**Background**

A rental firm hires out survey aircraft to land surveyors and mine operators. Their sites rarely have a strip to land on, and hovering aircraft empty their batteries before a large site is covered. The firm wants an electric fixed-wing survey aircraft that takes off and lands vertically. Hirers rig it themselves, carry it in an estate car and treat it roughly. The firm repairs units between hires.

**Goals**

- Fly a 60 minute survey at about 20 m/s, plus two minutes of hover, on one charge.
- Carry the firm's mapping camera looking straight down behind a closed belly, or another payload of up to 2 kg.
- Be rigged by one person without tools. A wing or tail joint that is not home must show it.
- Let a damaged wing, tail or lift drive be exchanged as a unit.
- Give full lift thrust of at least 1.4 times the weight with 2 kg aboard.

**Constraints**

- Span 2.6 m. No transported unit longer than 1.2 m, with propellers left on.
- Take-off mass 12 kg with batteries and the camera.
- Supply 44.4 V nominal, to suit the firm's chargers. Hover power 1,800 W with the camera.
- Camera: body 65 x 113 x 38 mm, lens 60 mm across and 32 mm long, 0.51 kg, 1/4-20 socket in the middle of one 113 mm side.
- One action from outside must cut power to every motor. What is pulled or pressed must stand 80 N.
- Landing on level grass or gravel, light rain, -10 to 40 °C.
- 120 aircraft a year, at a build cost of at most €9,000 each without the camera.

## Design

**What an hour in the air asks for**

Hover sets the power and cruise sets the energy. I expect the aircraft to come out near 13 kg, or 127 N, so I size with that. On four 508 mm propellers each carries 32 N; the ideal power is about 1,020 W in all, and at 60 % overall efficiency 1,700 W. Two 22.2 V, 12 Ah packs in series hold 44.4 x 12 = 533 Wh, which is 19 minutes of hover. A plain multirotor therefore loses.

On a wing with a lift-to-drag ratio of 12, cruise at 20 m/s takes 127 / 12 x 20 / 0.6 = 350 W. An hour of that and two minutes of hover use about 410 Wh. The wing has about 0.72 m², so it flies at a lift coefficient of 0.72.

**Fixed lift rotors, and where they fit**

Tilting rotors would save carrying idle lift motors, about 1 kg of them. But each tilt joint would carry up to 56 N, and a stuck one loses the aircraft. I choose four fixed lift rotors and one tractor propeller, with no tilting joint in the lift path.

The rotors stand 500 mm from the centreline and 480 mm fore and aft. The cruise propeller has a radius of 203 mm and the lift propellers 254 mm, so seen from above their discs pass 43 mm apart. The rear discs clear the wing's trailing edge by 46 mm.

Each lift motor drives its propeller directly. At 56 N the propeller needs about 850 W at 5,700 rpm, or 1.4 N m against a 1.5 N m peak. Hover takes 0.8 N m against 1.0 rated, or 0.9 with 2 kg aboard. The motor's own two ball bearings carry the thrust. The cruise motor gives 0.8 N m at up to 8,000 rpm, about 670 W, twice what cruise needs.

**Splitting 2.6 m into car-sized units**

Booms fixed to the centre section would make a unit 960 + 508 = 1,468 mm long with its propellers in line, or 1,508 mm wide with them across. So each boom is a unit of its own, trapped between centre section and outer panel. With propellers turned across, it is 1,026 mm long. The longest unit is the outer panel with its joiner, 1,050 mm.

The joiner is a carbon tube, 19.92 mm in a 20 mm bore and 230 mm deep. At 3 g with 2 kg aboard, about 45 N m crosses the joint: 45,000 / 453 = 99 MPa. The 24 x 20 mm centre spar, taken alone, sees 115,000 / 703 = 164 MPa at the root. Carbon tube stands roughly 400 MPa in bending, so both hold more than twice over.

If one rotor pulls 56 N and its partner stops, up to 56 x 0.485 = 27 N m tips the boom. The joiner and a sleeve 80 mm behind it take this as a couple of 340 N. The sleeve's bore is a slot with 0.3 mm of float each way: nylon ribs grow about 0.2 mm over 80 mm and 30 K, and a round bore would fight the joiner.

A ball lock pin is pushed up through a cross hole in the panel's own pin. It cannot enter until the panel is home, so a half-fitted wing shows.

**Booms and motor mounts**

The 35 x 33 mm carbon tubes bend most at the coupler's shoulder: 56 x 380 / 883 = 24 MPa. The coupler and mounts are aluminium 6061-T6, because they need accurate bores and threads. The mount's flat tongue also cools the speed controller pressed against its underside.

**A tail that comes off by hand**

A screwed clamp would need a tool. The tail tube enters a keyed socket and is drawn in by a knurled collar. A sprung plunger drops through socket and ferrule when the tail is home, and holds it if the collar loosens. At 20 m/s the tailplane can lift about 24 N, which bends the 30 x 28 mm tube to 26 MPa at the socket's mouth.

The tailplane moves as a whole, so it carries no wires. Its pivot lies about 6.5 mm ahead of the lift: 0.16 N m, or 0.04 N m at the servo through a 10 mm arm and a 36 mm lever, against 0.17 rated. An aileron needs at most about 0.15 N m and the rudder 0.09, against 0.25 rated.

**Skins at 120 a year and €9,000**

Carbon sandwich would be lightest. I reckon three hours of hand work on each of twelve shells, or €1,800 at €50 an hour, before materials. Injection moulds at about €10,000 each, for the 41 nylon shapes written off in a year, would add €3,400 an aircraft. Cost decides for vacuum-formed ABS skins and nylon-powder fittings. The wing skins alone weigh 1.3 m² x 1.0 mm x 1.05 = 1.4 kg, and that is the price in mass. If 12 kg must hold, weight overrules cost here.

- Formed shells need draft, so wing and pod split at their widest line.
- Most ribs and pod frames are laser-cut plywood, and webs ABS sheet; both are flat and slot together.
- PA12 carries what is not flat: end ribs, pylon, fin, control surfaces. Hollow ones need holes to let the powder out.
- The centre section has a constant chord, so one top skin serves both sides. One tailplane half, turned over, serves as the other.

**Pod, packs and camera**

The pod hangs from the pylon by four M4 bolts into a 4 mm plywood plate, which is bonded on two 6 mm plywood arches. The packs lie in its front, under a hatch with one thumb screw. The camera stands on four dampers on its own belly hatch, behind a 62 mm glass window. Four thumb screws in an uneven pattern let that hatch fit one way only.

I wanted no legs that could break, but so narrow a stance needs skids. Four rubber feet stand under frames that lead a landing into the deck.

**Leads that connect themselves**

Each boom's power plugs mate as it slides on. The sleeves enter first, and the sockets float 0.5 mm in foam boots, so they carry no boom load. Aileron leads pass through the hollow rear pin, tail leads through a plug in the tail joint. A power board feeds all five motors through a loop plug on the spine; pulling that plug cuts them. Its socket hangs on two M3 screws, 40 N each at the 80 N pull.

Each motor has its own 40 A fuse on that board. With only the packs' 150 A fuses, a short in one branch could burn its 2.5 mm² leads and stop all five motors. A motor takes up to 28 A, 70 % of its fuse's rating, so full thrust doesn't blow it. The board's supply plug has another key than its loop plug, and neither enters the other's socket: swapped, they could feed the controllers backwards.

Motors, controllers, servos, autopilot, receivers, connectors and carbon tubes are bought.

**Building and repairing it**

The deck comes first, then frames, avionics, belly and back. The pylon with nose and centre wing is bolted on, and the power board slides in through the side hatch. The tail follows, then booms and panels; the propellers and then the loop plug go on last. Wing and rudder servos come out with their hatches, and hinge wires draw out, so a control surface can be changed without cutting.

**Check against the brief**

- Span: met, 2,600 mm. Longest unit: met, 1,050 of 1,200 mm.
- Take-off mass: missed. I estimate 12.47 kg plus 0.55 kg of leads, to be weighed. At least 1.02 kg, plus what the skids weigh, must come out, first through carbon sandwich skins at €1,800 or more; what they save has to be worked out.
- Thrust: met by calculation. 4 x 56 = 224 N against 142 N with 2 kg aboard is 1.58.
- Endurance and speed: about 410 Wh for the motors and 15 Wh for camera, radio, autopilot and receivers, so 425 of 533 Wh, before the skids' drag; to be tested. That is already the 80 % to which lithium packs are usually drained, and with 2 kg aboard the motors alone take about 460 Wh. A lighter airframe or larger packs must make this up; how much has to be worked out with the skids.
- Hover power: about 1,700 W with the camera; to be tested. If nothing else gets lighter, 0.5 kg of skids would bring it to 1,800 W. A 2 kg payload would take about 2,000 W.
- 44.4 V: met, 2 x 22.2 V. Camera fit: met; the 65 x 113 mm body passes the belly frame's 80 x 118 mm opening, and the 60 mm lens sits in a 60.6 mm collar. The hatch's 1.5 mm wall under 2 kg is to be tested.
- Rigging without tools: met. Joints that show: met for the wing. With the tail not home, its plunger's knob stands only about 2 mm further out, so whether hirers notice is to be tested; if they don't, the pin needs a red band that shows only then. Rigging by one person, who must hold boom and panel together: to be tested.
- Exchange as units: met for outer panel, tail and boom with its two drives. Missed for the centre wing, which is bonded to the pylon and changes only with it. Could the firm stock the two as one spare? A bolted root would add mass.
- Motor cut-off: met in function; the 80 N pull is to be tested.
- Standing on level grass or gravel: missed. On feet 76 mm apart a gust can tip it, so it needs the skids named below.
- Rain, temperature and rough landings: to be tested.
- €9,000: not costed; parts and labour have to be priced before release. Formed skins and printed fittings serve it; carbon skins would take €1,800 or more of it.

Weak spots:

- Losing one lift rotor in hover or transition can lose the aircraft. The autopilot must keep both inside a circle cleared of people, its radius to be worked out from height, speed and wind.
- The tailplane has no mass balance. I estimate flutter above 80 m/s, which a ground vibration test must confirm.
- The feet stand only 76 mm apart across the pod, so it needs level ground. A gust could tip it with propellers turning, so it needs wide-set skids; their width has to be worked out, and they add mass and drag.

These changes aren't yet in the model that follows. The skids, the cleared circle, the battery reserve and the costing hold up its release; so do the mass, unless you can accept about 13 kg plus the skids, and the centre wing, unless one spare for it and the pylon will do.

design.py (build123d, millimetres) builds the pieces and their assembly, and ends with product, the parts list, where each made piece names the folder of its shop programs. Its other words: bodies: what moves as one, the first standing still; joins: how the copies of a body hold; joints: a tree, each at 0 in the pose drawn; loops: pins that close a linkage; cables: drawn only; order: each copy with the way it comes from, and how far; show: about six seconds of the product at work; yearly: how many are made in a year; spec: the ratings, loads, sizes and flows of such a product; drives: what moves each axis; tools: tool points with their payload; balances: it walks, flies, swims or balances. Part 1 of 5:

FILE: design.py
import functools
import math
from bisect import bisect
from itertools import accumulate

from build123d import *


# Shells are built in that frame; the assembly lifts them by DATUM.
DATUM = 260  # chord plane above the floor
GLUE = 0.1  # bond line
EDGE_BREAK = 0.4  # chamfer on turned edges that a hand meets
SEAM, WING_BOND = 0.1, 0.15  # each half of the pod's form stops this short of its parting plane; bond line between the wing's skins
PLY, DECK_PLY, ARCH_PLY = 3, 4, 6
SLOT_PLAY, TAB = 0.2, 14
WALL = 1.6  # printed walls that carry load
THIN = 0.9
LEFT, RIGHT, UPPER, LOWER = 1, -1, 1, -1

# Wing. A row is station, leading edge, trailing edge, height above and depth below the chord.
SKIN = 1.0
WING_EDGE, TAIL_EDGE = 0.9, 0.5  # half thickness of the trailing edges
WING_LE, WING_TE = 135, -180
ROOT_UP, ROOT_DOWN = 25, 12.6  # 12 % section
BOOM_Y, BOOM_Z, SADDLE_W, JOINT_GAP = 500, 6, 40, 0.2
CENTRE_END, PANEL_ROOT = BOOM_Y - SADDLE_W / 2 - JOINT_GAP, BOOM_Y + SADDLE_W / 2 + JOINT_GAP
STUB_Y, STUB_LAP, STUB_WALL = 40, 8, 2
CENTRE_ROOT = STUB_Y + JOINT_GAP
WING_TIP = [(1150, 42, WING_TE, 17.8, 8.9), (1185, 35, WING_TE, 17.2, 8.6), (1220, 20, WING_TE, 16, 8), (1250, -5, WING_TE, 13.6, 6.9),
            (1275, -42, WING_TE, 10.2, 5.3), (1292, -90, WING_TE, 6.4, 3.6), (1300, -140, WING_TE, 3, 2.2)]
SPAR_X = 5  # spars, joiners and pins lie on the booms' level
CENTRE_SPAR_D, PANEL_SPAR_D, JOINER_D, JOINER_BORE = 24, 22, 20, 16
SPAR_END, JOINER_IN, JOINER_OUT, JOINER_PLAY = 1020, 250, 770, 0.08
LOCK_X, LOCK_Y, LOCK_TIP, LOCK_BORE, LOCK_HOLE, LOCK_BOSS, LOCK_SEAT = 36, 447, 438, 9, 6.3, 13, -14
BALL_PIN_D, BALL_PIN_GRIP, BALL_PIN_TIP, LOCK_BUSH_D, LOCK_BUSH_L = 6, 30, 7, 9, 3  # ball lock pin 6 x 30
REAR_PIN_X, REAR_PIN_BORE, PIN_D, PIN_PLAY, PIN_DEPTH, PIN_FLOAT = -75, 8, 12, 0.07, 25, 0.3
PIN_SLEEVE_D, PIN_SLEEVE_PLAY, PIN_SLEEVE_HEAD, PILOT_TIP = 14, 0.04, 16, 464
PIN_SLEEVE_FLATS = 14.4  # across the flats of a sleeve's head
DOWEL_D, DOWEL_HOLE, DOWEL_L, DOWEL_IN, LOCK_DOWEL_L = 3, 3.05, 6, 20, 16  # dowels clock the bonded round joints
PLUG_XS, PLUG_W, PLUG_H, PLUG_NOSE, PLUG_BACK, SOCKET_L, PLUG_FLANGE = (68, -38), 16, 8, 7, 9, 15, (26, 14, 1.4)  # XT60 outline
SOCKET_RIM, SIGNAL_D, BOOT_T, BOOT_FLOAT = 1.5, 10, 1.5, 0.5  # the sockets float in foam boots
RIB_WAY, PITOT_WAY = (-60, 3.5), (34, 3)  # cable holes of the outer ribs
CENTRE_RIB_YS, PANEL_RIB_YS = (180, 320), (650, 795, 895, 1010, 1105, 1183.5)
WEB_T, WEB_Z, WEB_RIM, WEB_XS = 1.5, 4, 6, (86, 22.5, -18, -98)  # spanwise webs of the skins' own plastic halve into the ribs
NOSE_LAP, STRIP_T, STRIP_YS = 9, 1.3, (537, 916, 1295)  # strips behind the leading edge lap both skins
RIB_WEB, RIB_FLANGE = 2.4, 14
AILERON_Y, AILERON_L, HINGE_X, HINGE_Z, AILERON_R = 950, 330, -120, 2.5, 8.2
HINGE_D, HINGE_BORE, LUG_BORE, LUG_W, HINGE_GAP, CHEEK = 2, 2.3, 2.2, 5, 0.4, 3
HINGE_BUSH_D, HINGE_BUSH_L = 3, 3  # brass bushes in lugs and knuckles, bonded with the wire threaded through them
GUIDE_D, GUIDE_SEAT, WIRE_CUP = 3.2, 2, 7  # each hinge wire is drawn out at the panel's root, through a guide tube
AILERON_LUGS = (-145, -30, 30, 145)
AILERON_CUT_X, AILERON_CUT_L, AILERON_SPAR_X = HINGE_X + 5.5, AILERON_L + 3, HINGE_X + 15
ROUTER_R = 2  # inside corners of routed openings
PITOT_Y, PITOT_TIP, PITOT_D, PITOT_W = 930, 122, 4, 28
PITOT_BODY_D, PITOT_BODY, PITOT_SOCKET_L, PITOT_NOTCH, PITOT_SCREW = 8, (47, 77), 10, (20, 12), (61, -7)  # the probe plugs in
PITOT_LIP = 3.5  # the holder's floor ends this far ahead of the screw

# Servos and linkages
SERVO_L, SERVO_T, SERVO_H, SERVO_OFFSET, SERVO_LUG_X, SERVO_LUG_T = 30, 10, 29, 8, 19, 1.6  # thin-wing servo
HATCH_W, HATCH_L, HATCH_T, HATCH_SCREWS = 50, 64, 1.6, (36, 55)
ARM_V, SERVO_TOP_V, SERVO_LUG_V = 14, 10, -5  # places along the hatch
ARM_L, ARM_T, ROD_D, ROD_HOLE, ROD_L, ROD_SIDE, ROD_LEG, ROD_BEND = 16, 2, 2, 2.05, 60, 4.5, 8.2, 3
HORN_BUSH_D = 3.5
SERVO_DEPTH = HATCH_T + SERVO_T / 2
AILERON_BAY_Z, AILERON_BAY_TILT = -9.1, 2.1
MINI_L, MINI_T, MINI_H, MINI_OFFSET, MINI_EARS, MINI_ARM = 23.5, 8, 17, 7, 29, 10  # tailplane servo
MINI_X, MINI_Z, MINI_TOP, MINI_ARM_Y = -835, -52, 10.7, 14.7
MINI_MOUNT_XS, MINI_MOUNT_H, MINI_MOUNT_T, MINI_MOUNT_SCREW, MINI_PLAY = (-27, 20), 22, 4.7, (15.5, 7.7), 0.25  # its mount, from the middle of its case
TAIL_ROD_D, LINK_BALL, LINK_H, LINK_L, LINK_THREAD = 3, 5, 7, 15, 8  # its straight rod has a ball link at each end
TAP_D, TAP_PILOT, TAP_CLEAR = 2.2, 1.75, 2.5

# Booms and lift drives
ROTOR_X, BOOM_D, BOOM_BORE = 480, 35, 33
COUPLER_HALF, COUPLER_SPIGOT, COUPLER_BORE = 100, 40, 31
SLEEVE_D, SLEEVE_OVER = 38, 10
MOUNT_TAIL, MOUNT_TUBE, MOUNT_STEP, MOUNT_NOSE = -80, -45, -31, 26  # from the rotor's axis
MOUNT_TOP, MOUNT_UNDER, MOUNT_BORE, MOUNT_WAY, MOUNT_EYE = 8, 1, 29, 20, 11
HOUSING_D, HOUSING_TOP, HOUSING_BOTTOM, HOUSING_R, HOUSING_SCREWS = 66, 18, -21, 12, (-38, 21)
LIFT_D, LIFT_H, LIFT_STATOR, LIFT_STACK, LIFT_PCD = 60, 30, 52, 15, 25  # 5215 outrunner
LIFT_PROP_D, LIFT_PITCH, LIFT_HUB, PROP_SCREWS, PROP_PLATE_T = 508, 165, 7, 12, 2
ESC_L, ESC_W, ESC_T, ESC_X, HEAT_PAD_T, HEAT_PAD_GAP = 40, 27, 11, -4, 1.5, 1.1
ESC_TOP = MOUNT_UNDER - HEAT_PAD_GAP
ROTORS = {"front right": (1, RIGHT, 1, -57), "front left": (1, LEFT, -1, 0),
          "rear left": (-1, LEFT, 1, -122), "rear right": (-1, RIGHT, -1, -115)}  # end, side, hand, blade angle

# Nose tube and cruise drive
TUBE_Z, NOSE_D, NOSE_BORE, NOSE_START, NOSE_END = -7, 55, 53, 98, 400
FERRULE_FLANGE, FIREWALL_L, FIREWALL_T, FIREWALL_BORE, FIREWALL_SCREW_X = 2, 16, 4, 51, 6
FERRULE_IN, FERRULE_WAY, VENT_D, VENT_PCD, FIREWALL_EYE = 22, 43, 9, 38, 12
CRUISE_D, CRUISE_H, CRUISE_STATOR, CRUISE_STACK, CRUISE_PCD, CRUISE_SHAFT = 50, 45, 41, 20, 30, 6  # 4120 outrunner
CRUISE_PROP_D, CRUISE_PITCH, CRUISE_HUB, CRUISE_ANGLE = 406, 254, 14, -37
CRUISE_X = NOSE_END + FERRULE_FLANGE + FIREWALL_L
SPREADER_X, SPREADER_L, SPREADER_W, SPREADER_T, SPREADER_Z = 330, 92, 36, 2.5, -20.5  # a finned plate shuts a flat cut under the nose tube
COOLING_T, COOLING_HS, SEAT_L, SEAT_H, CRUISE_ESC, CRUISE_ESC_SCREWS = 1.6, (2.5, 6.5, 7.5, 6.5, 2.5), 12, 6, (62, 32, 14), 44

# Pylon. A row is x, right, left, bottom, top, fullness above and below, widest line.
PYLON = [(-232, -23, 23, -80, 16, (2, 1.9), TUBE_Z), (-195, -27, 27, -86, 18, (2, 2.3), TUBE_Z), (-150, -33, 33, -88, 21, (2.2, 2.8), TUBE_Z),
         (-60, -39, 39, -88, 27, (2.5, 3.4), TUBE_Z), (40, -39, 39, -88, 30, (2.5, 3.4), TUBE_Z), (100, -36, 36, -76, 28, (2.2, 2.8), TUBE_Z),
         (146, -31, 31, -42, 24, (2, 2), TUBE_Z)]
PYLON_REAR, PYLON_FRONT, PYLON_WALL = PYLON[0][0], PYLON[-1][0], 1.3
FAIRING = ((-29.5, 8, 21), (-45, 15, 19), (-60, 26, 15.2), (-78, 52, 6))  # z, length and half width of the trailing edge under the tail tube
FOOT_Z, FOOT_H, FOOT_W, FOOT_HEEL, GUSSET_T, GUSSET_TOP = -80, 10, 42, 13, 2, -40
BULKHEADS = ((66, 56, 30, 19.5), (-120, -110, -82, 13))  # x, x of its two bolts, x of the beam beside it, seat of the spine cover on both
BOLT_Y, BOLT_SLEEVE_D, BOLT_WASHER_T, BULKHEAD_T, RING_T = 14, 6, 0.8, 3, 1.5
SPINE_W, SPINE_END, SPINE_HEAD, BEAM_T = 46, 9, 8.5, 2  # a cover reaches SPINE_END past each screw, whose head lies SPINE_HEAD above the seat
GASKET_W, GASKET_T, GASKET_GAP = 4, 2, 1.4  # foam tape on a ledge under each spine cover
ARMING_X, ARMING_L, ARMING_W, ARMING_PITCH, ARMING_TOP = -45, 24, 10, 14, 31  # nose of a two-pole 150 A connector
ARMING_FLANGE, ARMING_SCREWS, ARMING_BEAM_Z = (46, 17, 2), 37, 6
ARMING_PULL = 80  # newtons, twice what draws the plug: a yank in an emergency
WHIP_X, WHIP_SEAT, WHIP_L = 88, 30, 250
PUCK_X, PUCK_SEAT, PUCK_D, PUCK_H, PUCK_WAY_Z = -208, 19.5, 40, 10, 13.9
SMA_D, SMA_PITCH = 6.35, 0.706  # SMA, 1/4-36
WING_WAYS = ((40, 4, 18), (-38, 4, 18), (-75, 4, 10))  # x, z, diameter of the cable holes

# Tail
TAIL_D, TAIL_BORE, TAIL_END = 30, 28, -850
SOCKET_D, SOCKET_BORE, SOCKET_IN, SOCKET_OUT, SOCKET_FLOOR, SOCKET_THREAD = 36, 33, 56, 17, 5, 38  # M38 x 1
TAIL_FLANGE, TAIL_FLOOR, TAIL_PLUG_D, KEY_D, KEY_R, KEY_L, KEY_OUT, KEY_MOUTH = 3, 4, 16, 4, 11.5, 30, 5, 5.4
KEY_FLOAT = 0.5  # room under the key in the pylon's fork
COLLAR_D, COLLAR_TIP, COLLAR_BORE, COLLAR_START, COLLAR_GRIP, COLLAR_END = 42, 34.2, 30.6, 4, 28, 44
COLLAR_CORD, COLLAR_GROOVE, COLLAR_GROOVE_D = 1.5, (22, 24), 32.6  # O-ring 30 x 1.5, squeezed 13 % on the tail tube
TAIL_LOCK_X, TAIL_LOCK_HOLE, TAIL_LOCK_GAP = -214, 4.8, 0.2  # an index plunger in the pylon's left side
PLUNGER_D, PLUNGER_PITCH, PLUNGER_THREAD, PLUNGER_PIN, PLUNGER_TRAVEL = 8, 1.25, 15, 4, 4  # index plunger M8, pin 4
PLUNGER_AF, PLUNGER_HEX, PLUNGER_KNOB, PLUNGER_KNOB_H, M8_INSERT, M8_INSERT_L = 10, 5, 18, 17, 9, 12
FERRULE_TIP = -SOCKET_IN + SOCKET_FLOOR + 0.5
TAIL_START = PYLON_REAR - FERRULE_TIP - TAIL_FLOOR
FIN_TE, FIN_SLEEVE_D, FIN_SLEEVE = -950, 34, (-738, -966)
FIN = [(TUBE_Z, -746, FIN_TE, 11, 11), (222, -818, FIN_TE, 7, 7)]
FIN_TIP = [FIN[1], (238, -825, FIN_TE, 6.7, 6.7), (251, -835, FIN_TE, 6.3, 6.3), (260, -849, FIN_TE, 5.6, 5.6), (264, -866, FIN_TE, 4.2, 4.2)]
KEEL = [FIN[0], (-45, -771, FIN_TE, 10.4, 10.4), (-85, -800, FIN_TE, 9, 9), (-115, -825, -949, 7.5, 7.5), (-135, -849, -944, 5.6, 5.6), (-146, -878, -932, 3, 3)]
KEEL_DRAIN_D, KEEL_DRAIN_X = 3, -894  # rain that enters the fin at the rudder arm's slot leaves through the keel's floor
RUDDER_X, RUDDER_R, RUDDER_Z0, RUDDER_Z1, RUDDER_HORN_Z, RUDDER_LUGS = -895, 5.4, 26, 262, 84, (45, 140, 240)
FIN_BAY_Y = 10.2
FIN_SPAR, FIN_CAP_T, FIN_RIB_ZS, FIN_WEB_Z, FIN_NECK_BORE = (-890, -858), 2, (118, 175), 45, 24
AERIAL_X, AERIAL_D, AERIAL_SEAT, AERIAL_H = -869, 28, 266, 33
PIVOT_X, PIVOT_D, BUSH_D, BUSH_L, BUSH_SEAT, CROSS_ROD_L = -944, 8, 10, 7.5, 15.5, 560  # the pivot is ahead of the centre of lift
ROD_BORE, ROD_LAND, ROD_LAND_L = 8.3, 8.05, 16  # the cross rod's hole in each half, and its reamed mouth
HORN_T, HORN_PIN, YOKE_X, YOKE_L, YOKE_T, YOKE_SCREWS, YOKE_SEAT = 2, (-966, -43), -995, 32, 4, (20, 20), 6.5
NOTCH_X, NOTCH_Y, TAILPLANE_RIB_YS = -971, 18.5, (100, 190, 280)
TAILPLANE = [(HORN_T / 2, -885, -1105, 10, 10), (330, -930, -1054, 5.5, 5.5)]
TAILPLANE_TIP = [TAILPLANE[1], (340, -932, -1052, 5.3, 5.3), (349, -938, -1051, 4.9, 4.9), (355, -947, -1050, 4.3, 4.3), (358.5, -958, -1050, 3.6, 3.6), (360, -969, -1050, 3, 3)]

# Pod
POD_Z, POD_SKIN = -160, 1.5
POD = [(-464, -15, 15, -176, -132, (2.2, 2.4), POD_Z), (-415, -28, 28, -191, -113, (2.3, 2.8), POD_Z), (-360, -45, 45, -212, -93, (2.4, 3.3), POD_Z),
       (-285, -63, 63, -233, -75, (2.5, 4), POD_Z), (-195, -77, 77, -245, -64, (2.6, 5), POD_Z), (-60, -86, 86, -246, -58, (2.6, 5), POD_Z),
       (100, -86, 86, -246, -58, (2.6, 5), POD_Z), (195, -82, 82, -246, -68, (2.5, 4.6), POD_Z), (275, -72, 72, -240, -88, (2.4, 3.6), POD_Z),
       (335, -56, 56, -226, -112, (2.3, 3), POD_Z), (388, -36, 36, -206, -134, (2.2, 2.4), POD_Z)]
POD_ENDS = dict(start=(16, 0.5), end=(22, 0.2), draft=3)
CANOPY_X, CANOPY_GAP, LATCH_X, TONGUE_X = 150, 0.3, 166, 335  # battery hatch
SIDE_Y, SIDE_SCREW_Y, RAIL_W, RAIL_XS = 42, 48, 20, ((-120, 136), (-310, -122))  # service hatch in the pod's left side
BACK_RIM = POD_Z + CANOPY_GAP - SEAM  # the back and the side hatch are trimmed to this height
RAIL_TRIM = ((-311, -130), (-298, -120), (-275, -108.5), (-245, -97), (-215, -89), (-170, -83), (-121, -78))  # x and z of a flat that blunts the rear rail's lower edge
SIDE_SCREW_XS, SIDE_TONGUE_XS, SIDE_TONGUE_Y, SIDE_TONGUE_T = (100, -40, -170, -290), (50, -40), 77.5, 3
POD_WINDOW = (-27, 216, FOOT_W + 4)  # x, length, width
DECK_TOP, DECK_UNDER = POD_Z + DECK_PLY / 2, POD_Z - DECK_PLY / 2
BUMPER_D, BUMPER_TREAD, BUMPER_H, BUMPER_GLUE, BUMPER_XS, BUMPER_Y = 20, 17.8, 5, 0.2, (176, -142), 38
SOLE_L, SOLE_W, SOLE_T, SOLE_RIB_PITCH, FOOT_FLANGE, LIMBER_D = 36, 112, 2, 11, 16, 7  # of the frame over the front feet
PACK_BAY, FRAME_TS = (92, 290), (DECK_PLY, PLY, PLY, PLY)  # the faces that stop the packs; the frames' thicknesses
FRAME_XS, ARCH_XS, ARCH_BEAM = (PACK_BAY[1] + FRAME_TS[0] / 2, PACK_BAY[0] - FRAME_TS[1] / 2, -10, BUMPER_XS[1]), (76, -128), 22
FRAME_TAB_Y, ARCH_TAB_YS, PLATE_TAB_Y, FLOOR_TAB_Y = 53, (71, 68), 30, 22
PACK_L, PACK_W, PACK_H, PACK_FLOOR, STRAP_XS, STRAP_W, STRAP_T = 190, 72, 61, -226, (160, 240), 20, 1.2
VOLTS = 44.4  # two 6S packs in series
PACK_LEAD_Z, HANDLE_L, CUSHION_T, CUSHION_W, CUSHION_Y, CUSHION_RAMP, LEAD_GAP = 40, 150, 4.5, 15, 24.5, 8, 24
STOP_TOP, STOP_W = -138, 73  # the end stops rise as far as lets a pack pass between them and the hatch rim
PACK_X = sum(PACK_BAY) / 2
BAY_X, BAY_L, BAY_W, BAY_SEAT, BAY_SCREW_X, BAY_SCREW_YS = -72, 104, 122, -241.5, 45, (48, 43)  # camera bay; its hatch fits one way only
WINDOW_D, WINDOW_T, WINDOW_CLEAR, CRADLE_Z, CRADLE_T, CRADLE_FEET = 62, 2, 56, -228, 2.5, (52, 76)
CAMERA_L, CAMERA_W, CAMERA_T, CAMERA_TOP, LENS_D, LENS_L = 65, 113, 38, -168, 60, 32
PAD_T, PAD_W, PADS, BAY_PAD_T, BAY_PAD_W = 10, 104, ((-16, 190), (-196, -128)), 5, 72
DRAIN_D, DRAIN_XS = 6, (150, 40, -165)
SCOOPS, SCOOP_L, SCOOP_R, SCOOP_HOLE, SCOOP_IN = ((109, -135, 1), (-220, -146, -1)), 44, 8, 10, 6.5  # x, z, the way its mouth faces
BOARD_X, BOARD_L, BOARD_W, BOARD_T, BOARD_R, BOARD_HOLES = 22, 96, 140, 1.6, 4, ((-42, 65), (42, 65))
BOARD_Z, BOARD_RIB_YS, BOARD_PEGS = DECK_TOP + 8, (-36, 0, 38, 65), ((-42, 65), (42, -68))
BATTERY_SOCKET_X, BATTERY_SOCKET_Y, BATTERY_SOCKET_L, BATTERY_GRIP = 175, 60, 24, 20  # in the battery hatch's opening
PLUG_GRIP = 0.04  # power plugs are this much tight in their sockets
LOOP_X, LOOP_Y, SUPPLY_Y, LOOP_H, LOOP_HOLE, MOTOR_Y, XT60_PITCH, XT60_H = -6, 18, -19, 18, 5, 52, 7.2, 16  # sockets, from the board's middle
ARMING_PADS, SUPPLY_PADS = ([y + k * ARMING_PITCH / 2 for k in (-1, 1)] for y in (LOOP_Y, SUPPLY_Y))
MOTOR_PADS, MOTOR_PAD_XS = [MOTOR_Y + k * XT60_PITCH / 2 for k in (-1, 1)], {"rear left": -34, "rear right": -17, "front right": 0, "front left": 17, "cruise": 34}
FUSE_D, FUSE_L, FUSE_X, FUSE_YS, FUSE_PINS = 10, 38, 23, (25, 14, 3, -8, -19), 32  # the motors' fuses, likewise; their pins clear the cradle's ribs as the board slides in
BOARD_PLUGS = {"radio": (-43, 37), "pilot spare": (-43, 26.5), "pilot power": (-43, 14.5), "pilot signals": (-43, -3.5), "camera": (-43, -20.5),
               "left wing": (-33, 25.1), "tail": (-33, 9), "controllers": (-33, -7.5), "right wing": (-33, -21.5)}
PILOT_X, PILOT_L, PILOT_W, PILOT_H, PILOT_FEET, DAMPER_H = -80, 80, 56, 24, (68, 44), 10
BOXES = {"Radio": (-180, 22), "Receiver": (-180, -22), "Spare receiver": (-250, 0)}
BOX_L, BOX_W, BOX_H, BOX_EARS = 50, 34, 14, 58
M3_CLEAR, M4_CLEAR, M3_INSERT, M4_INSERT, M3_NUT, M4_NUT = 3.4, 4.5, 4, 5, 4.2, 7


# ---------------------------------------------------------------- sculpted bodies

def oval(x, y0, y1, z0, z1, n, mid, slope, side):
    """The outline across X at x: y0 to y1 wide at height mid, z0 to z1 high, of fullness n. Both halves lean in from mid by slope."""
    y, half, edges = (y0 + y1) / 2, (y1 - y0) / 2, []
    for high, power in zip((z1 - mid, z0 - mid), n):
        lean = min(slope * abs(high), 0.6 * half)
        turns = [k * math.pi / 400 for k in range(401)]
        rise = [abs(math.sin(t)) ** (2 / power) if 0 < k < 400 else 0 for k, t in enumerate(turns)]
        fine = [Vector(x, y + (half - lean * r) * math.copysign(abs(math.cos(t)) ** (2 / power), math.cos(t)), mid + high * r) for t, r in zip(turns, rise)]
        run = [0, *accumulate((b - a).length for a, b in zip(fine, fine[1:]))]
        spots = [(bisect(run, s := run[-1] * k / 12) - 1, s) for k in range(1, 12)]
        points = [fine[0], *(fine[i] + (fine[i + 1] - fine[i]) * ((s - run[i]) / (run[i + 1] - run[i])) for i, s in spots), fine[-1]]
        ways = [Vector(0, -lean, way * high).normalized() * (run[-1] / 12) for way in (1, -1)]
        edges.append(Edge.make_spline(points, ways, parameters=list(range(13)), scale=False))
    return Wire([edges[side < 0], Edge.make_line((x, y0, mid), (x, y1, mid))] if side else edges)


def domed(row, depth, tip):
    """Rows that close an end over depth, down to a flat of tip times its size."""
    x, y0, y1, z0, z1, n, mid = row
    return [(x + depth * (1 - math.sqrt(1 - f * f)), y0 * f, y1 * f, mid + (z0 - mid) * f, mid + (z1 - mid) * f, n, mid)
            for f in (0.2, 0.3, 0.4, 0.5, 0.6, 0.7, 0.8, 0.87, 0.93) if f >= tip]


def even(rows):
    """Rows that close up toward the ends, on curves that pass through the given ones and never overshoot them."""
    flat = [(*r[:5], *r[5], r[6]) for r in rows]
    steps = [math.hypot(b[0] - a[0], max(abs(v - u) for u, v in zip(a[1:5], b[1:5]))) for a, b in zip(flat, flat[1:])]
    rates = [[(v - u) / h for u, v in zip(a, b)] for a, b, h in zip(flat, flat[1:], steps)]
    slopes = [rates[0], *([2 * p * q / (p + q) if p * q > 0 else 0 for p, q in zip(a, b)] for a, b in zip(rates, rates[1:])), rates[-1]]
    out, count = [], min(max(round(sum(steps) / 20), 20), 44)
    for i in range(count):
        u = i / (count - 1)
        s, k = sum(steps) * (u - 0.11 * math.sin(2 * math.pi * u)), 0
        while k < len(steps) - 1 and s > steps[k]:
            s, k = s - steps[k], k + 1
        t, h = s / steps[k], steps[k]
        r = [(1 + 2 * t) * (1 - t) ** 2 * a + t * (1 - t) ** 2 * h * p + t * t * (3 - 2 * t) * b + t * t * (t - 1) * h * q
             for a, b, p, q in zip(flat[k], flat[k + 1], slopes[k], slopes[k + 1])]
        out.append((*r[:5], (r[5], r[6]), r[7]))
    return out


def body(rows, wall=0.0, start=None, end=None, side=0, draft=1.5):
    """A smooth solid along X through rows, or with wall the room inside it. side gives the half above or below the widest line."""
    rows = even((domed(rows[0], *start) if start else rows[:1]) + rows[1:-1] + (domed(rows[-1], -end[0], end[1])[::-1] if end else rows[-1:]))
    last, wires = len(rows) - 1, []
    for k, r in enumerate(rows):
        a, b = rows[max(k - 1, 0)], rows[min(k + 1, last)]
        flare = [math.atan2(b[i] - a[i], b[0] - a[0]) for i in range(1, 5)]
        shift = wall * (math.sin(flare[1]) if 0 < k < last else math.copysign(1, 0.5 - k))
        inset = [max(wall / math.cos(f) - shift * way * math.tan(f), 0.3 * wall) for f, way in zip(flare, (-1, 1, -1, 1))]
        mid = r[6] + side * (-0.5 if wall else SEAM)
        sizes = [math.sqrt(r[2] * high) for high in (r[4] - r[6], r[6] - r[3])]
        full = [1 / (0.5 - math.log2((size * 2 ** (0.5 - 1 / n) - wall) / (size - wall))) for size, n in zip(sizes, r[5])]  # keeps the wall even in the corners
        wires.append(oval(r[0] + shift, r[1] + inset[0], r[2] - inset[1], r[3] + inset[2], r[4] - inset[3], full, mid, math.tan(math.radians(draft)), side))
    return Solid.make_loft(wires)


def thickness(t):
    """The NACA four-digit thickness form at t of the chord, 1 at its crest."""
    return 10 * (0.2969 * math.sqrt(t) - 0.126 * t - 0.3516 * t ** 2 + 0.2843 * t ** 3 - 0.1036 * t ** 4)


def flank(le, te, height, edge, wall, t):
    """The point at t of the chord on one face of an aerofoil, or on the surface that lies wall inside it."""
    if t == 0:
        return le - wall, 0
    rise = lambda u: (height - 0.3 * edge) * thickness(u) + edge * u
    slope = (rise(t) - rise(t * 0.999)) / (0.001 * t * (le - te))
    high = rise(t) - wall * (math.hypot(1, slope) - slope * (1 - t))
    return le - wall - (le - wall - te) * t, max(high, 0.6 * rise(t)) if t < 0.25 else high


def aerofoil(row, wall=0.0, side=0, skirt=0.0, edge=WING_EDGE, upright=False):
    """The section at a row, whole or its upper or lower half. skirt carries a half on past the chord plane, with draft."""
    station, le, te, up, down = row
    at = (lambda x, h: Vector(x, h, station)) if upright else (lambda x, h: Vector(x, station, h))
    reach = 1
    while wall and not side and sum(flank(le, te, h, edge, wall, reach)[1] for h in (up, down)) < 1.2:
        reach -= 0.002
    faces = []
    for way in (side,) if side else (UPPER, LOWER):
        points = [flank(le, te, up if way > 0 else down, edge, wall, reach * (k / 14) ** 2) for k in range(15)]
        points[0] = (points[0][0], WING_BOND / 2 if side and not wall else 0)
        faces.append(Edge.make_spline([at(x, way * h) for x, h in points], parameters=list(range(15))))
    if side:
        feet = [at(te - skirt / 8, -side * skirt), at(le - wall + skirt / 8, -side * skirt)] if skirt else [at(te, side * WING_BOND / 2)]
        corners = [faces[0] @ 1, *feet, faces[0] @ 0]
        return Wire([faces[0], *(Edge.make_line(a, b) for a, b in zip(corners, corners[1:]))])
    return Wire([faces[0], Edge.make_line(faces[0] @ 1, faces[1] @ 1), faces[1]])


def between(a, b, station):
    return tuple(p + (q - p) * (station - a[0]) / (b[0] - a[0]) for p, q in zip(a, b))


def centre_row(y):
    return y, WING_LE, WING_TE, ROOT_UP, ROOT_DOWN


def panel_row(y):
    return between(centre_row(PANEL_ROOT), WING_TIP[0], y)


def headroom(x, y, wall=SKIN + GLUE):
    """The lowest and highest z of a web at x, y inside the wing."""
    rows = [centre_row(0), centre_row(PANEL_ROOT), *WING_TIP]
    k = bisect([row[0] for row in rows], y)
    _, le, te, up, down = between(rows[k - 1], rows[k], y)
    reach = lambda height: min(flank(le, te, height, WING_EDGE, wall, (le - wall - face) / (le - wall - te))[1] for face in span(x, WEB_T))
    return -reach(down), reach(up)


def foil_body(straight, tip=(), wall=0.0, **how):
    """A straight taper through two rows, and a rounded tip through more; with wall, the room inside."""
    parts = [Solid.make_loft([aerofoil(r, wall, **how) for r in straight], True)] if straight else []
    if tip:
        rows = [(r[0] - (0.7 if how.get("side") else 1.2) * wall * (r[0] - tip[0][0]) / abs(tip[-1][0] - tip[0][0]), *r[1:]) for r in tip]
        parts.append(Solid.make_loft([aerofoil(r, wall, **how) for r in rows]))
    return parts[0].fuse(parts[1]) if len(parts) > 1 else parts[0]


def centre_form(y0, y1, wall=0.0, **how):
    return foil_body([centre_row(y0), centre_row(y1)], (), wall, **how)


def panel_form(y0, y1, wall=0.0):
    return foil_body([panel_row(y0), panel_row(y1)], (), wall)


def panel_half(side, wall=0.0, skirt=0.0):
    return foil_body([panel_row(PANEL_ROOT - 2 * skirt), WING_TIP[0]], WING_TIP, wall, side=side, skirt=skirt)


@functools.cache
def pod_form(side, wall=0.0):
    return body(POD, wall, side=side, **POD_ENDS)


@functools.cache
def pylon_form(wall=0.0):
    return body(PYLON, wall)


# ---------------------------------------------------------------- small aids

def level(z):
    return Plane.XY.offset(z)


def across(x):
    """The plane at x; a sketch on it is in y and z, and extrudes forward."""
    return Plane.YZ.offset(x)


def beside(y):
    """The plane at y; a sketch on it is in x and z, and extrudes to the right (-y)."""
    return Plane.XZ.offset(-y)


def bar(d, a, b):
    return Solid.make_cylinder(d / 2, (Vector(b) - Vector(a)).length, Plane(a, z_dir=Vector(b) - Vector(a)))


def block(xs, ys, zs):
    return Solid.make_box(*(max(v) - min(v) for v in (xs, ys, zs)), Plane((min(xs), min(ys), min(zs))))


def span(centre, length):
    return centre - length / 2, centre + length / 2


def grid(dx, dy, x=0, y=0):
    return [(x + i * dx / 2, y + j * dy / 2) for i in (-1, 1) for j in (-1, 1)]


def polar(diameter, count, start=0):
    return [(diameter / 2 * math.cos(a), diameter / 2 * math.sin(a)) for a in (math.radians(start + 360 * k / count) for k in range(count))]


def turned(outside, inside=()):
    """A round body about X from its outside and inside profiles (x, radius), both in rising x."""
    with BuildPart() as piece:
        with BuildSketch():
            Polygon(*(list(inside) or [(outside[0][0], 0), (outside[-1][0], 0)]), *outside[::-1], align=None)
        revolve(axis=Axis.X)
    return piece.part


def plug_outline(width, height, rim=0.0, second=False):
    """A power connector's section, or that of a rim round it. Both corners on its minus side (-x) are cut off, so that it mates one way only.
    The second key has both corners of a long side (+y) cut off instead, so that neither kind enters the other."""
    corners = grid(width + 2 * rim, height + 2 * rim)
    with BuildSketch() as outline:
        RectangleRounded(width + 2 * rim, height + 2 * rim, 2.5 + rim / 3)
        with Locations(*(corners[1::2] if second else corners[:2])):
            RegularPolygon(0.42 * height + 0.6 * rim, 4, mode=Mode.SUBTRACT)
    return outline.sketch


def handed(piece, hand):
    """The left piece, or its mirror image for the right side."""
    with BuildPart() as other:
        add(piece if hand == LEFT else piece.mirror(Plane.XZ))
    return other.part


def pod_outline(x, side, thick=PLY):
    """The face inside one half of the pod that a frame at x can fill, in y and z."""
    station = x + math.copysign(thick / 2, x - 20)
    face = pod_form(side, POD_SKIN + GLUE).intersect(Face.make_rect(400, 600, across(station))).faces()[0]
    return across(station).to_local_coords(face)


def scoop_place(x, z, way, hand):
    point, normal = min(pod_form(UPPER).find_intersection_points(Axis((x, 200, z), (0, -1, 0))), key=lambda hit: -hit[0].Y)
    point, normal = Vector(x, hand * point.Y, z), Vector(normal.X, hand * normal.Y, normal.Z) * math.copysign(1, normal.Y)
    return Plane(point + normal * GLUE, x_dir=(Vector(1, 0, 0) - normal * normal.X) * way, z_dir=normal)


def back_place(x, y):
    """The pod's outer face above x, y; Z points out of it."""
    point, normal = min(pod_form(UPPER).find_intersection_points(Axis((x, y, 0), (0, 0, -1))), key=lambda hit: -hit[0].Z)
    normal = Vector(normal.X, normal.Y if y else 0, normal.Z) * math.copysign(1, normal.Z)
    return Plane(point, x_dir=normal.cross(Vector(1, 0, 0)), z_dir=normal).location


LATCH, SIDE_SCREWS = back_place(LATCH_X, 0), [back_place(x, SIDE_SCREW_Y) for x in SIDE_SCREW_XS]


# The servo bays: Z points into the structure, the hatch's outer face is z = 0
AILERON_SERVO_Z = AILERON_BAY_Z + SERVO_DEPTH + SERVO_OFFSET * math.sin(math.radians(AILERON_BAY_TILT))
AILERON_SERVO_X = HINGE_X + math.sqrt(ROD_L ** 2 - (HINGE_Z - AILERON_SERVO_Z) ** 2)
RUDDER_SERVO_Y = FIN_BAY_Y - SERVO_DEPTH
RUDDER_SERVO_X = RUDDER_X + math.sqrt(ROD_L ** 2 - RUDDER_SERVO_Y ** 2)
FIN_BAY = Location((RUDDER_SERVO_X + SERVO_OFFSET, FIN_BAY_Y, RUDDER_HORN_Z - ARM_V), (90, 0, 0))


def wing_bay(hand):
    at_shaft = Location((AILERON_SERVO_X, hand * AILERON_Y, AILERON_SERVO_Z), (0, AILERON_BAY_TILT, 0))
    return at_shaft * Location((SERVO_OFFSET, -hand * ARM_V, -SERVO_DEPTH), (0, 0, 90 - 90 * hand))


def bay_frame(height):
    """The seat of a servo hatch, and what is cut away for the hatch, the servo and the screws."""
    with BuildPart() as seat:
        with BuildSketch(level(-2)):
            RectangleRounded(HATCH_W + 10, HATCH_L + 10, 8)
        extrude(amount=2 + HATCH_T + WALL)
        with BuildSketch():
            with Locations(*grid(*HATCH_SCREWS)):
                Circle(3)
        extrude(amount=height)
    with BuildPart() as opening:
        with BuildSketch(level(-3)):
            RectangleRounded(HATCH_W + 0.6, HATCH_L + 0.6, 4.3)
        extrude(amount=3 + HATCH_T)
        with BuildSketch():
            RectangleRounded(HATCH_W - 2.5, HATCH_SCREWS[1] - 7, 2)
        extrude(amount=HATCH_T + WALL + 1)
        with BuildSketch():
            with Locations(*grid(*HATCH_SCREWS)):
                Circle(TAP_PILOT / 2)
        extrude(amount=height + 0.5)
    return seat.part, opening.part


# ---------------------------------------------------------------- wing

def centre_skin(side):
    with BuildPart() as skin:
        add(centre_form(CENTRE_ROOT, CENTRE_END, side=side))
        add(centre_form(CENTRE_ROOT - 5, CENTRE_END + 5, SKIN, side=side, skirt=3), mode=Mode.SUBTRACT)
        if side == LOWER:
            with BuildSketch():
                with Locations((LOCK_X, LOCK_Y)):
                    Circle(LOCK_BOSS / 2 + 0.5)  # for the wing lock's boss
            extrude(amount=-30, mode=Mode.SUBTRACT)
    return skin.part


def make_centre_top_skin():
    return centre_skin(UPPER)


def make_left_centre_skin():
    return centre_skin(LOWER)


def make_right_centre_skin():
    return handed(centre_skin(LOWER), RIGHT)


SERVO_WINDOW = (wing_bay(LEFT).position.X, AILERON_Y - ARM_V, HATCH_W + 0.6, HATCH_L + 0.6, 4.3)
PITOT_NOTCH_X = panel_row(PITOT_Y)[1] - PITOT_NOTCH[0]


@functools.cache
def panel_skin(side, hand):
    with BuildPart() as skin:
        add(panel_half(side))
        add(panel_half(side, SKIN, 3), mode=Mode.SUBTRACT)
        with BuildSketch():
            with Locations((AILERON_CUT_X - 50, AILERON_Y)):
                RectangleRounded(100, AILERON_CUT_L, ROUTER_R)
            if side == LOWER:
                with Locations(SERVO_WINDOW[:2]):
                    RectangleRounded(*SERVO_WINDOW[2:])
            if hand == LEFT:
                with Locations((PITOT_NOTCH_X + 20, PITOT_Y)):
                    RectangleRounded(40, PITOT_NOTCH[1], ROUTER_R)
        extrude(amount=40, both=True, mode=Mode.SUBTRACT)
    return handed(skin.part, hand)


def make_left_top_skin():
    return panel_skin(UPPER, LEFT)


def make_right_top_skin():
    return panel_skin(UPPER, RIGHT)


def make_left_bottom_skin():
    return panel_skin(LOWER, LEFT)


def make_right_bottom_skin():
    return panel_skin(LOWER, RIGHT)


STRIP_INSIDE = SKIN + GLUE + STRIP_T
AILERON_BAY = span(AILERON_Y, AILERON_CUT_L + 2 * CHEEK)
PANEL_WEBS = [(WEB_XS[1], PANEL_RIB_YS[0] - 10, PANEL_RIB_YS[4] + 10), (WEB_XS[2], PANEL_ROOT + RIB_FLANGE + GLUE, WING_TIP[2][0] + 15),
              (WEB_XS[3], PANEL_ROOT + RIB_FLANGE + GLUE, AILERON_BAY[0])]  # x, inner and outer end


def rib(row, tail, holes, webs):
    """A flat rib inside the skins, drawn in x and z of the wing, up to x = tail. Its nose carries the nose strip, and its slots the webs."""
    outline = lambda wall: beside(row[0]).to_local_coords(Face(aerofoil(row, wall)))
    with BuildPart() as piece:
        with BuildSketch():
            add(outline(SKIN + GLUE))
            with Locations((row[1] - NOSE_LAP - 1.5 + 50, 0)):
                Rectangle(100, 100, mode=Mode.SUBTRACT)
            if row[0] < STRIP_YS[1]:
                add(outline(STRIP_INSIDE + GLUE))
            with Locations((tail - 100, 0)):
                Rectangle(200, 100, mode=Mode.SUBTRACT)
            for x, z, d in holes:
                with Locations((x, z)):
                    Circle(d / 2, mode=Mode.SUBTRACT)
            with Locations(*[(x, WEB_Z + 20) for x in webs]):
                Rectangle(WEB_T + SLOT_PLAY, 40, mode=Mode.SUBTRACT)
        extrude(amount=PLY, dir=(0, 0, 1))
    return piece.part


def make_centre_rib():
    return rib(centre_row(0), WING_TE + 18, [(SPAR_X, BOOM_Z, CENTRE_SPAR_D + 2 * GLUE), *((x, BOOM_Z - 1, 20) for x in PLUG_XS), (41, BOOM_Z - 1, 20),
                                             (REAR_PIN_X, 4, 14), (104, 4, 14), (-116, 2.5, 7)], WEB_XS)


def panel_rib(k):
    y = PANEL_RIB_YS[k]
    row = panel_row(y + PLY / 2) if y < WING_TIP[0][0] else WING_TIP[1]
    spar = [(SPAR_X, BOOM_Z, PANEL_SPAR_D + 2 * GLUE)] if y < SPAR_END else [(0, 3, 10)]
    nose = [(*PITOT_WAY, 10)] if y < PITOT_Y else []
    guide = [(HINGE_X, HINGE_Z, GUIDE_D + 2 * GLUE)] if y < AILERON_BAY[0] else []
    tail = AILERON_SPAR_X + GLUE if AILERON_BAY[0] < y < AILERON_BAY[1] else WING_TE + 18
    return rib(row, tail, [*spar, *nose, *guide, (-36, 4, 14), (*RIB_WAY, 14), (-83, 3, 10)], [x for x, y0, y1 in PANEL_WEBS if y0 < y < y1])


def make_panel_rib_a():
    return panel_rib(0)


def make_panel_rib_b():
    return panel_rib(1)


def make_panel_rib_c():
    return panel_rib(2)


def make_panel_rib_d():
    return panel_rib(3)


def make_panel_rib_e():
    return panel_rib(4)


def make_panel_rib_f():
    return panel_rib(5)


def web(x, y0, y1, rib_ys, tongues=()):
    """A spanwise web between the skins at x, drawn in y and z. A tongue (from, to, wall) steps into the pylon's stub or the end rib, and clocks it."""
    stations = [y0, *(y for y in rib_ys if y0 < y < y1), y1]
    ys = [a + (b - a) * k / 3 for a, b in zip(stations, stations[1:]) for k in range(3)] + [y1] if y0 > BOOM_Y else [y0, y1]
    with BuildPart() as piece:
        with BuildSketch():
            Polygon(*[(y, headroom(x, y)[0]) for y in ys], *[(y, headroom(x, y)[1]) for y in ys[::-1]], align=None)
            for a, b, wall in tongues:
                low, high = headroom(x, a, SKIN + wall + 2.5 * GLUE)
                with Locations(((a + b) / 2, (low + high) / 2)):
                    Rectangle(abs(b - a), high - low)
            with Locations(*[(y, WEB_Z - 20) for y in stations[1:-1]]):
                Rectangle(PLY + SLOT_PLAY, 40, mode=Mode.SUBTRACT)
            for a, b in zip(stations, stations[1:]):
                count = round((b - a) / 48)
                for k in range(count):
                    pitch = (b - a - WEB_RIM) / count
                    y = a + WEB_RIM / 2 + pitch * (k + 0.5)
                    low, high = headroom(x, y + pitch / 2)
                    with Locations((y, (low + high) / 2)):
                        SlotOverall(pitch - WEB_RIM, max(high - low - 2 * WEB_RIM, 4), mode=Mode.SUBTRACT)
        extrude(amount=WEB_T, dir=(0, 0, 1))
    return piece.part


CENTRE_BAY = STUB_Y + STUB_LAP + GLUE, CENTRE_END - RIB_FLANGE - GLUE


def centre_web(k):
    """The second web ends at the boss of the wing lock."""
    y0, y1 = CENTRE_BAY
    tongues = [(y0, STUB_Y + 1, STUB_WALL), (y1, CENTRE_END - RIB_WEB - GLUE, WALL)]
    return web(WEB_XS[k], y0, LOCK_TIP - 1 - GLUE, CENTRE_RIB_YS, tongues[:1]) if k == 1 else web(WEB_XS[k], y0, y1, CENTRE_RIB_YS, tongues)


def make_centre_web_a():
    return centre_web(0)


def make_centre_web_b():
    return centre_web(1)


def make_centre_web_c():
    return centre_web(2)


def make_centre_web_d():
    return centre_web(3)


def make_panel_web_a():
    return web(*PANEL_WEBS[0], PANEL_RIB_YS)


def make_panel_web_b():
    return web(*PANEL_WEBS[1], PANEL_RIB_YS)


def make_panel_web_c():
    return web(*PANEL_WEBS[2], PANEL_RIB_YS)


def nose_strip(rows, tip=()):
    """A channel that both skins are bonded on at the leading edge; the one that runs round the wing's tip is solid."""
    with BuildPart() as piece:
        add(foil_body(rows, tip, SKIN + GLUE))
        if not tip:
            add(foil_body([between(*rows, rows[0][0] - 1), between(*rows, rows[1][0] + 1)], (), STRIP_INSIDE), mode=Mode.SUBTRACT)
        with BuildSketch():
            edge = [(le - NOSE_LAP, y) for y, le, *_ in (between(*rows, rows[0][0] - 1), between(*rows, rows[1][0] + (0 if tip else 1)))]
            edge += [(le - NOSE_LAP, y - NOSE_LAP * (y - tip[0][0]) / (tip[-1][0] - tip[0][0])) for y, le, *_ in tip[1:]]
            Polygon(*edge, (WING_TE - 5, edge[-1][1]), (WING_TE - 5, edge[0][1]), align=None)
            if tip:
                with Locations((0, STRIP_YS[2] + 10)):
                    Rectangle(600, 20)
        extrude(amount=40, both=True, mode=Mode.SUBTRACT)
    return piece.part


CENTRE_STRIP_L = (CENTRE_BAY[1] - CENTRE_BAY[0]) / 2


def make_centre_nose_strip():
    return nose_strip([centre_row(y) for y in span(0, CENTRE_STRIP_L - GLUE)])


@functools.cache
def make_left_nose_strip():
    return nose_strip([panel_row(y) for y in STRIP_YS[:2]])


def make_right_nose_strip():
    return handed(make_left_nose_strip(), RIGHT)


def make_left_tip_strip():
    """Starts outboard of the pitot holder."""
    return nose_strip([panel_row(PITOT_Y + PITOT_W / 2), WING_TIP[0]], WING_TIP)


def make_right_tip_strip():
    return handed(nose_strip([panel_row(STRIP_YS[1] + GLUE), WING_TIP[0]], WING_TIP), RIGHT)


LOCK_TOP, BOOT_W, BOOT_H = LOCK_SEAT + BALL_PIN_GRIP - 0.5, PLUG_W + 2 * (SOCKET_RIM + BOOT_T), PLUG_H + 2 * (SOCKET_RIM + BOOT_T)
LOCK_BUSH_ZS, PILOT_DEPTH = (LOCK_SEAT, LOCK_TOP - LOCK_BUSH_L), CENTRE_END - PILOT_TIP + BOOT_FLOAT


def lock_bar(d, z0, z1):
    return bar(d, (LOCK_X, LOCK_Y, z0), (LOCK_X, LOCK_Y, z1))

@functools.cache
def make_left_end_rib():
    """Closes the centre section. It takes the boom's two pilots, the wing lock, and the sockets in their boots."""
    face, pocket, lock_way = CENTRE_END, SOCKET_L + BOOT_FLOAT, BALL_PIN_D + 0.4
    with BuildPart() as piece:
        add(centre_form(face - RIB_FLANGE, face, SKIN + GLUE))
        add(centre_form(face - RIB_FLANGE - 1, face - RIB_WEB, SKIN + GLUE + WALL), mode=Mode.SUBTRACT)
        with BuildSketch(beside(face)):
            with Locations((SPAR_X, BOOM_Z)):
                Circle(CENTRE_SPAR_D / 2 + 2.5)
            with Locations((LOCK_X, BOOM_Z)):
                Circle(PIN_SLEEVE_D / 2 + 2.4)
            with Locations(((SPAR_X + LOCK_X) / 2, BOOM_Z)):
                Rectangle(LOCK_X - SPAR_X, 5)
        extrude(amount=face - LOCK_TIP + 1)
        with BuildSketch(beside(face)):
            with Locations((REAR_PIN_X, BOOM_Z)):
                Circle(PIN_SLEEVE_D / 2 + 1.4)
        extrude(amount=face - PILOT_TIP + pocket + WALL)
        with BuildSketch(beside(face)):
            with Locations((REAR_PIN_X, BOOM_Z - 1)):
                Rectangle(PIN_SLEEVE_D + 6, 30)  # ties the rear pilot's slot to both flanges
        extrude(amount=RIB_FLANGE)
        with BuildSketch(beside(face)):
            with Locations(*[(x, BOOM_Z) for x in PLUG_XS]):
                RectangleRounded(BOOT_W + 2 * WALL, BOOT_H + 2 * WALL, 4.5 + WALL)
        extrude(amount=pocket + WALL)
        add(centre_form(LOCK_TIP - 5, face + 1, SKIN + GLUE), mode=Mode.INTERSECT)
        add(lock_bar(LOCK_BOSS, LOCK_SEAT, LOCK_TOP))
        with BuildSketch(beside(face)):
            with Locations((SPAR_X, BOOM_Z)):
                Circle(CENTRE_SPAR_D / 2 + GLUE)
            with Locations((LOCK_X, BOOM_Z)):
                Circle(PIN_D / 2 + PIN_FLOAT)
            with Locations((REAR_PIN_X, BOOM_Z)):
                Circle(3)
            with Locations(*[(x, BOOM_Z) for x in PLUG_XS]):
                RectangleRounded(PLUG_W - 2, PLUG_H - 1, 3)
        extrude(amount=60, mode=Mode.SUBTRACT)
        with BuildSketch(beside(face)):
            with Locations(*[(x, BOOM_Z) for x in PLUG_XS]):
                RectangleRounded(BOOT_W + GLUE, BOOT_H + GLUE, 4.5)
        extrude(amount=pocket, mode=Mode.SUBTRACT)
        add(bar(SIGNAL_D + 2 * BOOT_T + GLUE, (REAR_PIN_X, face, BOOM_Z), (REAR_PIN_X, PILOT_TIP - pocket, BOOM_Z)), mode=Mode.SUBTRACT)
        with BuildSketch(beside(face)):
            with Locations((REAR_PIN_X, BOOM_Z)):
                SlotCenterToCenter(2 * PIN_FLOAT, PIN_SLEEVE_D)  # milled: the joiner places the boom, and this slot sets its angle
            with Locations((LOCK_X, BOOM_Z)):
                Circle(PIN_SLEEVE_D / 2 + PIN_FLOAT)
        extrude(amount=PILOT_DEPTH, mode=Mode.SUBTRACT)
        for x in (LOCK_X, REAR_PIN_X):  # lead-ins
            add(Solid.make_cone(PIN_SLEEVE_D / 2 + 0.9, PIN_SLEEVE_D / 2 - 0.1, 1, Plane((x, face, BOOM_Z), z_dir=(0, -1, 0))), mode=Mode.SUBTRACT)
        add(lock_bar(lock_way, LOCK_SEAT, LOCK_TOP), mode=Mode.SUBTRACT)
        for z in LOCK_BUSH_ZS:
            add(lock_bar(LOCK_BUSH_D + GLUE, z, z + LOCK_BUSH_L), mode=Mode.SUBTRACT)
        with BuildSketch(level(BOOM_Z)):  # the upper bush stands on two ledges; between them its seat opens into the lock pin's bore
            with Locations((LOCK_X, LOCK_Y)):
                Circle((LOCK_BUSH_D + GLUE) / 2)
                Rectangle(lock_way, LOCK_BOSS, mode=Mode.INTERSECT)
        extrude(amount=LOCK_TOP - BOOM_Z, mode=Mode.SUBTRACT)
    return piece.part


def make_right_end_rib():
    return handed(make_left_end_rib(), RIGHT)


def hinge_bar(d, y0, y1):
    return bar(d, (HINGE_X, y0, HINGE_Z), (HINGE_X, y1, HINGE_Z))


@functools.cache
def make_left_root_rib():
    """Closes the outer panel. Spar and pins are bonded into it while they stand in a boom coupler, which so lines them up."""
    face = PANEL_ROOT
    bores = ((SPAR_X, PANEL_SPAR_D), (LOCK_X, PIN_D), (REAR_PIN_X, PIN_D))
    with BuildPart() as piece:
        add(panel_form(face, face + RIB_FLANGE, SKIN + GLUE))
        add(panel_form(face + RIB_WEB, face + RIB_FLANGE + 1, SKIN + GLUE + WALL), mode=Mode.SUBTRACT)
        with BuildSketch(beside(face)):
            for x, d in bores:
                with Locations((x, BOOM_Z)):
                    Circle(d / 2 + 2.2)
            with Locations(((SPAR_X + LOCK_X) / 2, BOOM_Z)):
                Rectangle(LOCK_X - SPAR_X, 5)
        extrude(amount=-PIN_DEPTH - 2)
        for x, d in bores:
            add(bar(d + 2 * GLUE, (x, face, BOOM_Z), (x, face + (40 if x == SPAR_X else PIN_DEPTH), BOOM_Z)), mode=Mode.SUBTRACT)
        add(bar(REAR_PIN_BORE, (REAR_PIN_X, face, BOOM_Z), (REAR_PIN_X, face + 40, BOOM_Z)), mode=Mode.SUBTRACT)
        add(bar(DOWEL_D + GLUE, (LOCK_X, face + DOWEL_IN, -8), (LOCK_X, face + DOWEL_IN, 20)), mode=Mode.SUBTRACT)
        add(hinge_bar(11, face, face + WIRE_CUP + 2 * GUIDE_SEAT))
        add(hinge_bar(8, face, face + WIRE_CUP), mode=Mode.SUBTRACT)  # pliers grip the hinge wire here
        add(hinge_bar(GUIDE_D + 2 * GLUE, face, face + 40), mode=Mode.SUBTRACT)
    return piece.part


def make_right_root_rib():
    return handed(make_left_root_rib(), RIGHT)


LOCK_PIN_L, REAR_PIN_L, PIN_SLEEVE_L = PANEL_ROOT + PIN_DEPTH - LOCK_TIP, PANEL_ROOT + PIN_DEPTH - PILOT_TIP, BOOM_Y + SADDLE_W / 2 - PILOT_TIP
LOCK_PIN_HOLES = (LOCK_Y - LOCK_TIP, LOCK_HOLE), (PANEL_ROOT + DOWEL_IN - LOCK_TIP, DOWEL_HOLE)
PIN_SLEEVE_R, PIN_SLEEVE_SEAT = (PIN_SLEEVE_D - PIN_SLEEVE_PLAY) / 2, BOOM_Y + BOOM_D / 2 - PILOT_TIP
PIN_SLEEVE = [(0, PIN_SLEEVE_R - 0.3), (0.3, PIN_SLEEVE_R), (PIN_SLEEVE_SEAT, PIN_SLEEVE_R), (PIN_SLEEVE_SEAT, PIN_SLEEVE_HEAD / 2), (PIN_SLEEVE_L, PIN_SLEEVE_HEAD / 2)]
PIN_SLEEVE_INSIDE = [(0, PIN_D / 2), (PIN_SLEEVE_L - 0.6, PIN_D / 2), (PIN_SLEEVE_L, PIN_D / 2 + 0.6)]


def panel_pin(length):
    r = (PIN_D - PIN_PLAY) / 2
    return [(0, r - 0.8), (0.8, r), (length - 0.5, r), (length, r - 0.5)]


def make_lock_pin():
    """A ball lock pin goes through its cross hole, and can only do so when the panel is home. A dowel holds it in the root rib."""
    with BuildPart() as piece:
        add(turned(panel_pin(LOCK_PIN_L), [(0, LOCK_BORE / 2), (LOCK_PIN_L, LOCK_BORE / 2)]))
        for x, d in LOCK_PIN_HOLES:
            with Locations((x, 0, PIN_D / 2)):
                Hole(d / 2)
    return piece.part


def make_incidence_pin():
    """Hollow: it carries the panel's signal plug through the boom."""
    return turned(panel_pin(REAR_PIN_L), [(0, REAR_PIN_BORE / 2), (REAR_PIN_L, REAR_PIN_BORE / 2)])


def make_pin_sleeve():
    """Bonded across the boom. Its end is a pilot that enters the end rib before the plugs meet; a pin of the outer panel slides in its bore.
    The bore is a slot that lies fore and aft: the joiner alone places the panel, the pins set its angle, and its nylon rib is free to grow and shrink."""
    with BuildPart() as piece:
        add(turned(PIN_SLEEVE, PIN_SLEEVE_INSIDE))
        with BuildSketch(across(0)):
            SlotCenterToCenter(2 * PIN_FLOAT, PIN_D)
        extrude(amount=PIN_SLEEVE_L, mode=Mode.SUBTRACT)
        for k in (-1, 1):  # the flats clock the slot in the saddle
            add(block((PIN_SLEEVE_SEAT, PIN_SLEEVE_L), (k * PIN_SLEEVE_FLATS / 2, k * PIN_SLEEVE_HEAD), span(0, PIN_SLEEVE_HEAD)), mode=Mode.SUBTRACT)
    return piece.part


def knuckle(lug, horn):
    """The middle of the bush beside a hinge lug, on the side toward the horn."""
    return lug + math.copysign(LUG_W / 2 + HINGE_GAP + HINGE_BUSH_L / 2, horn - lug)


def flap_section(radius, chord, wall=0.0):
    """A control surface about its hinge: a round nose and straight flanks to the trailing edge at (-chord, drop)."""
    length, drop, edge = chord
    if wall:
        length, drop, edge = length * (1 - (wall + 0.5 - edge) / (radius - edge)), drop * (1 - (wall + 0.5 - edge) / (radius - edge)), 0.5
    r, tips = radius - wall, [Vector(-length, drop + edge), Vector(-length, drop - edge)]
    touch = [Vector(r, 0).rotate(Axis.Z, math.degrees(math.atan2(p.Y, p.X) - way * math.acos(r / p.length))) for p, way in zip(tips, (1, -1))]
    with BuildSketch() as outline:
        with BuildLine():
            Polyline(touch[0], *tips, touch[1])
            ThreePointArc(touch[1], (r, 0), touch[0])
        make_face()
    return outline.sketch


def flap(radius, chord, length, lugs, horn):
    """A hollow control surface along Z, with slots for the hinge lugs and a horn toward -y."""
    with BuildPart() as room:
        extrude(flap_section(radius, chord, THIN), amount=length / 2 - 2, both=True)
        for z, wide in [*((z, LUG_W + 2 * (HINGE_GAP + HINGE_BUSH_L)) for z in lugs), (horn, 5)]:
            add(block((-radius - 6, radius), (-20, 20), span(z, wide)), mode=Mode.SUBTRACT)
        for k in (-1, 1):
            add(block((-radius - 14, radius), (-20, 20), span(k * length / 4, THIN)), mode=Mode.SUBTRACT)
    with BuildPart() as piece:
        extrude(flap_section(radius, chord), amount=length / 2, both=True)
        with BuildSketch(level(horn)):
            Polygon((-1, 0), (-24, 0), (-3, -ARM_L - 1.8), (2.6, -ARM_L + 2.3), (-1, -ARM_L + 6), align=None)
            with Locations((0, -ARM_L)):
                Circle(3.6)
                Circle((HORN_BUSH_D + GLUE) / 2, mode=Mode.SUBTRACT)
        extrude(amount=ARM_T / 2, both=True)
        add(room.part, mode=Mode.SUBTRACT)
        for z in lugs:
            add(block((-4.2, 20), (-20, 20), span(z, LUG_W + 2 * HINGE_GAP)), mode=Mode.SUBTRACT)
            with Locations((0, 0, knuckle(z, horn))):
                Cylinder(HINGE_BUSH_D / 2 + GLUE, HINGE_BUSH_L + 0.2, mode=Mode.SUBTRACT)
        Cylinder(HINGE_BORE / 2, 2 * length, mode=Mode.SUBTRACT)
        with Locations((-radius - 8, -0.2 * abs(chord[1]))):
            for z in (-length / 2, length / 2):
                with Locations((0, 0, z)):
                    Cylinder(2.5, 8, mode=Mode.SUBTRACT)  # powder and water leave here
    return piece.part


def make_aileron():
    return flap(AILERON_R, (HINGE_X - WING_TE, -HINGE_Z, WING_EDGE), AILERON_L, AILERON_LUGS, 0)


AILERON_WIRE, GUIDE = (PANEL_ROOT + 0.8, AILERON_BAY[1]), (PANEL_ROOT + WIRE_CUP, AILERON_BAY[0] + GUIDE_SEAT)
